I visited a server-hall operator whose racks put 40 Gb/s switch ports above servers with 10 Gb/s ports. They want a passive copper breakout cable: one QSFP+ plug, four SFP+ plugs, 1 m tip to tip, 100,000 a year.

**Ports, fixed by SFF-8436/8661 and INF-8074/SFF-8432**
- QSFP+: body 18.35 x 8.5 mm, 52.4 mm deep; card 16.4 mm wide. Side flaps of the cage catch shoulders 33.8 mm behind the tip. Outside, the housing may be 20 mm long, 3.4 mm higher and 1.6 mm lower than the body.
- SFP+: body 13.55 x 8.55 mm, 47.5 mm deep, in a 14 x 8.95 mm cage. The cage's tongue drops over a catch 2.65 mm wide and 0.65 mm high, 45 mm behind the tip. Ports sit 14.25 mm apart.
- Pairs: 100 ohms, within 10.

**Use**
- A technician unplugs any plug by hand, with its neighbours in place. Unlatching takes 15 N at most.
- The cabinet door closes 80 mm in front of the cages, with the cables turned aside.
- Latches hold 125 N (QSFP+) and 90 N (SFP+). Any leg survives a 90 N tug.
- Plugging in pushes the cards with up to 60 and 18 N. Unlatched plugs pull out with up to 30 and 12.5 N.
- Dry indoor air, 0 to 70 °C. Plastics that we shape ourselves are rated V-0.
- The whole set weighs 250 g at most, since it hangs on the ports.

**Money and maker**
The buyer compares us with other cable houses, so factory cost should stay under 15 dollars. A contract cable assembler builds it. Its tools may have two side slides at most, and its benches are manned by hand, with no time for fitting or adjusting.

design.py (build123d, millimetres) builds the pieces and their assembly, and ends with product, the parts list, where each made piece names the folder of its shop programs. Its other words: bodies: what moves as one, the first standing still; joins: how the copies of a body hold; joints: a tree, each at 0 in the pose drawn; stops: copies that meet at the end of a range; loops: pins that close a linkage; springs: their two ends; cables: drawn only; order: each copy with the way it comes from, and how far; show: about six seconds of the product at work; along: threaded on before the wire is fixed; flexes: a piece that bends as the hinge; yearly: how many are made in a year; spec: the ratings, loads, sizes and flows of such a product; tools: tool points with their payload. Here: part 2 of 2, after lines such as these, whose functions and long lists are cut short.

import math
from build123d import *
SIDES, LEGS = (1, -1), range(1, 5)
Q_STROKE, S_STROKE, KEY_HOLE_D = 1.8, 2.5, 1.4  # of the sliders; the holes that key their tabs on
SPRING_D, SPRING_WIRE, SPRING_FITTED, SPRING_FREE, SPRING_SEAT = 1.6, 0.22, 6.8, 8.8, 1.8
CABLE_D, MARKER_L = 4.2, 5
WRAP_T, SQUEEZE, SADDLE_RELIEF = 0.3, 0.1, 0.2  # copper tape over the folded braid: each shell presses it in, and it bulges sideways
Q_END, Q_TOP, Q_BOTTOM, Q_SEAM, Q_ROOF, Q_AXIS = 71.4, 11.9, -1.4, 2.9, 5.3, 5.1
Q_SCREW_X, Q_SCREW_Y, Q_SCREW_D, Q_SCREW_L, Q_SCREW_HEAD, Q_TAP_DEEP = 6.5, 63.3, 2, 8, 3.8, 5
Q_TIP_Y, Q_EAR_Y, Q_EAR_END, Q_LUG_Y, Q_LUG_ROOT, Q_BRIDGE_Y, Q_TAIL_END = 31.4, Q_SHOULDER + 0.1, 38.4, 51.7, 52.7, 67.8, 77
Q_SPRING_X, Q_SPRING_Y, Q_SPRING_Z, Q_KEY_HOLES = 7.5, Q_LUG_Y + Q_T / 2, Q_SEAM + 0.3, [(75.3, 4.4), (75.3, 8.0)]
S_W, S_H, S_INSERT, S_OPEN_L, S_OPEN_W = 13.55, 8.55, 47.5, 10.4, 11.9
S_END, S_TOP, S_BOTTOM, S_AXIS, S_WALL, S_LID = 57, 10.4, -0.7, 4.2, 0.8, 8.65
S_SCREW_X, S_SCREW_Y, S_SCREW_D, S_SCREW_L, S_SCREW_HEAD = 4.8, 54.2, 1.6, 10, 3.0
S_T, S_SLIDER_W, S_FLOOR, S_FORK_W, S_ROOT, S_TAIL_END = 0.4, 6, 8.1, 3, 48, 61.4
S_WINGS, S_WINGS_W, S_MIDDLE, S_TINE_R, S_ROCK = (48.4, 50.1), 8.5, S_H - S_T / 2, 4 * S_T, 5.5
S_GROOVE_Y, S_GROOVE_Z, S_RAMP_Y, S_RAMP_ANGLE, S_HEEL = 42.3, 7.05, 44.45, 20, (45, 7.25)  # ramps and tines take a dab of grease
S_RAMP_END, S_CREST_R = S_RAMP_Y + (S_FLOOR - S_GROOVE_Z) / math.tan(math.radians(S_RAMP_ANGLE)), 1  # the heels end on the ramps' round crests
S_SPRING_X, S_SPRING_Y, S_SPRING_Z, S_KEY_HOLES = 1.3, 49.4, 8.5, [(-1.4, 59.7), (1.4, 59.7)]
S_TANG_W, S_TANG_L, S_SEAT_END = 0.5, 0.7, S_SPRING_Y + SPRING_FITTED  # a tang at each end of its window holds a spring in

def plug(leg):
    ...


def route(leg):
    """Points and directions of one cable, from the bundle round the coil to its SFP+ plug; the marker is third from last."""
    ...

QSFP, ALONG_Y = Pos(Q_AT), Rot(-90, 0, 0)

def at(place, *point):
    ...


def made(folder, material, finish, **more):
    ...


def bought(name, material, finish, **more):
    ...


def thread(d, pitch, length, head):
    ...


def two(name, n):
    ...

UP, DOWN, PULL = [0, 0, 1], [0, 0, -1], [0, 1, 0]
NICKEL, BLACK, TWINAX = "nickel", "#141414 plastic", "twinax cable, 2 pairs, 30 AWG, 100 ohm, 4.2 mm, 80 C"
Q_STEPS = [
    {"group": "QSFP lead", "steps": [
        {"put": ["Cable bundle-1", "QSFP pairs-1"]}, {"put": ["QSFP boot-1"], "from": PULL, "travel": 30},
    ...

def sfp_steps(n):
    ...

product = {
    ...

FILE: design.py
    "pieces": {
        "QSFP upper shell": made("qsfp_upper_shell", "zinc", NICKEL),
        "QSFP lower shell": made("qsfp_lower_shell", "zinc", NICKEL),
        "QSFP slider": made("qsfp_slider", "stainless steel 304", "stainless steel"),  # quarter-hard strip
        "QSFP pull tab": made("qsfp_pull_tab", "TPU", BLACK),  # tabs and boots are V0 grades, the tabs of 55 Shore D
        "QSFP boot": made("qsfp_boot", "TPU", BLACK),
        "QSFP card": made("qsfp_card", "FR4", "green"),
        "QSFP spring": made("spring", "stainless steel 304", "stainless steel"),
        "SFP top shell": made("sfp_top_shell", "zinc", NICKEL),
        "SFP belly shell": made("sfp_belly_shell", "zinc", NICKEL),
        "SFP latch cover": made("sfp_latch_cover", "zinc", NICKEL),
        "SFP slider": made("sfp_slider", "stainless spring steel 301", "stainless steel"),  # coated with bonded dry-film lubricant
        "SFP pull tab": made("sfp_pull_tab", "TPU", BLACK),
        "SFP EMI band": made("sfp_emi_band", "stainless spring steel 301", "stainless steel", flexible=True),
        "SFP boot": made("sfp_boot", "TPU", BLACK),
        "SFP card": made("sfp_card", "FR4", "green"),
        "SFP spring": made("spring", "stainless steel 304", "stainless steel"),
        "QSFP screw": bought("countersunk screw ISO 7046 M2 x 8, thread lock", "stainless steel 304", "stainless steel", threads=thread(Q_SCREW_D, 0.4, Q_SCREW_L, Q_SCREW_HEAD)),
        "SFP screw": bought("countersunk screw ISO 7046 M1.6 x 10, thread lock", "stainless steel 304", "stainless steel", threads=thread(S_SCREW_D, 0.35, S_SCREW_L, S_SCREW_HEAD)),
        "Cable bundle": bought(f"four ends of {TWINAX}", "PVC", "black rubber"),
        "QSFP pairs": bought(f"four ends of {TWINAX}", "copper", "#7fa6c9 plastic", grams=0.8),
        "Cable end": bought(TWINAX, "PVC", "black rubber"),
        "SFP pairs": bought(TWINAX, "copper", "#7fa6c9 plastic", grams=0.1),
        "QSFP copper tape": bought(f"copper foil tape 5 mm, wound {WRAP_T} thick on the bundle", "copper", "copper"),
        "SFP copper tape": bought(f"copper foil tape 5 mm, wound {WRAP_T} thick on one cable", "copper", "copper"),
        "QSFP upper resin": bought("UV-cured resin, upper face", "resin", "#b98a3c plastic"),
        "QSFP lower resin": bought("UV-cured resin, lower face", "resin", "#b98a3c plastic"),
        "SFP resin": bought("UV-cured resin", "resin", "#b98a3c plastic"),
        "Lane marker": bought("cable marker sleeve 4.3 x 5, heat-shrink", "PVC", "#c8c8c8 plastic")},  # shrunk tight, drawn with play
    "bodies": {"frame": [], "QSFP release": ["QSFP slider-1", "QSFP pull tab-1"],
               **{f"SFP tab {n}": [f"SFP pull tab-{n}"] for n in LEGS}, **{f"SFP fork {n}": [f"SFP slider-{n}"] for n in LEGS}},
    "joins": [["QSFP pull tab-1", "QSFP slider-1", "overmould"], ["QSFP boot-1", "Cable bundle-1", "overmould"], ["QSFP pairs-1", "QSFP card-1", "solder"],
              ["QSFP copper tape-1", "Cable bundle-1", "glue"], ["QSFP upper resin-1", "QSFP card-1", "glue"], ["QSFP lower resin-1", "QSFP card-1", "glue"],
              *[[f"{a}-{n}", f"{b}-{n}", how] for n in LEGS for a, b, how in (
                  ("SFP pull tab", "SFP slider", "overmould"), ("SFP boot", "Cable end", "overmould"), ("SFP pairs", "SFP card", "solder"),
                  ("SFP copper tape", "Cable end", "glue"), ("SFP resin", "SFP card", "glue"), ("SFP EMI band", "SFP belly shell", "clamp"))]],

    "joints": [{"name": "QSFP latch", "type": "slide", "on": "frame", "moves": "QSFP release", "at": at(QSFP, 0, Q_LUG_Y, Q_AXIS), "axis": PULL, "range": [0, Q_STROKE]},
               *[{"name": f"SFP latch {n}", "type": "slide", "on": "frame", "moves": f"SFP tab {n}", "at": at(plug(n), 0, S_ROOT, S_H), "axis": PULL, "range": [0, S_STROKE]} for n in LEGS],
               # The slider rocks, and the soft tab bends behind it
               *[{"name": f"SFP rock {n}", "type": "hinge", "on": f"SFP tab {n}", "moves": f"SFP fork {n}", "at": at(plug(n), 0, S_END - S_STROKE, S_FLOOR),
                  "axis": [-1, 0, 0], "range": [0, S_ROCK], "flexes": f"SFP pull tab-{n}"} for n in LEGS]],
    "stops": [{"joint": "QSFP latch", "at": 0, "between": ["QSFP slider-1", "QSFP upper shell-1"]},
              {"joint": "QSFP latch", "at": Q_STROKE, "between": ["QSFP slider-1", "QSFP lower shell-1"]},
              *[{"joint": f"SFP latch {n}", "at": end, "between": [f"SFP slider-{n}", f"{other}-{n}"]} for n in LEGS for end, other in ((0, "SFP belly shell"), (S_STROKE, "SFP latch cover"))]],
    # Its heels run up the ramps, and the slopes over its wings bring them down again
    "loops": [{"between": ["frame", f"SFP fork {n}"], "type": "slot", "at": at(plug(n), S_FORK_W / 2 + 0.5, *S_HEEL), "axis": [1, 0, 0],
               "along": [0, S_RAMP_END - S_RAMP_Y, S_FLOOR - S_GROOVE_Z]} for n in LEGS],
    "springs": [*[{"copy": copy, "from": ["QSFP release", at(QSFP, s * Q_SPRING_X, Q_SPRING_Y, Q_SPRING_Z)], "to": ["frame", at(QSFP, s * Q_SPRING_X, Q_SPRING_Y + SPRING_FITTED, Q_SPRING_Z)]}
                  for s, copy in zip(SIDES, two("QSFP spring", 1))],
                *[{"copy": copy, "from": [f"SFP fork {n}", at(plug(n), s * S_SPRING_X, S_SPRING_Y, S_SPRING_Z)], "to": ["frame", at(plug(n), s * S_SPRING_X, S_SEAT_END, S_SPRING_Z)]}
                  for n in LEGS for s, copy in zip(SIDES, two("SFP spring", n))]],
    "cables": [{"d": CABLE_D, "finish": "black rubber", "through": [["frame", list(p), list(way)] for p, way in route(n)]} for n in LEGS],
    "order": [*Q_STEPS, *[step for n in LEGS for step in sfp_steps(n)]],
    "show": [{"move": {"QSFP latch": Q_STROKE}, "seconds": 0.8}, {"move": {"QSFP latch": 0}, "seconds": 0.4},
             *[{"move": {f"SFP latch {n}": end}, "seconds": time} for n in LEGS for end, time in ((S_STROKE, 0.8), (0, 0.4))]],
    "spec": {"mates": [["QSFP upper shell-1", "QSFP module"], ["SFP belly shell-4", "SFP module"]],
             "swap": {"pull": PULL, "grip": "QSFP pull tab-1", "release": "QSFP latch", "tools": False},  # each SFP plug likewise by its own tab
             "work": [{"drive": "SFP latch 4", "by": "finger", "out": "SFP rock 4", "travel": 5.2}],
             # Withdrawal, mating and cable pull; the cage holds the last by the shoulders or the post, with 125 and 90 N
             "loads": [{"joint": "QSFP latch", "newtons": 30}, {"joint": "SFP latch 4", "newtons": 12.5},
                       *[{"on": copy, "newtons": force, "way": PULL} for copy, force in (("QSFP card-1", 60), ("SFP card-4", 18), ("Cable bundle-1", 90), ("Cable end-4", 90))]],
             "volts": 3.3, "watts": 0.05, "celsius": [0, 70]},
}
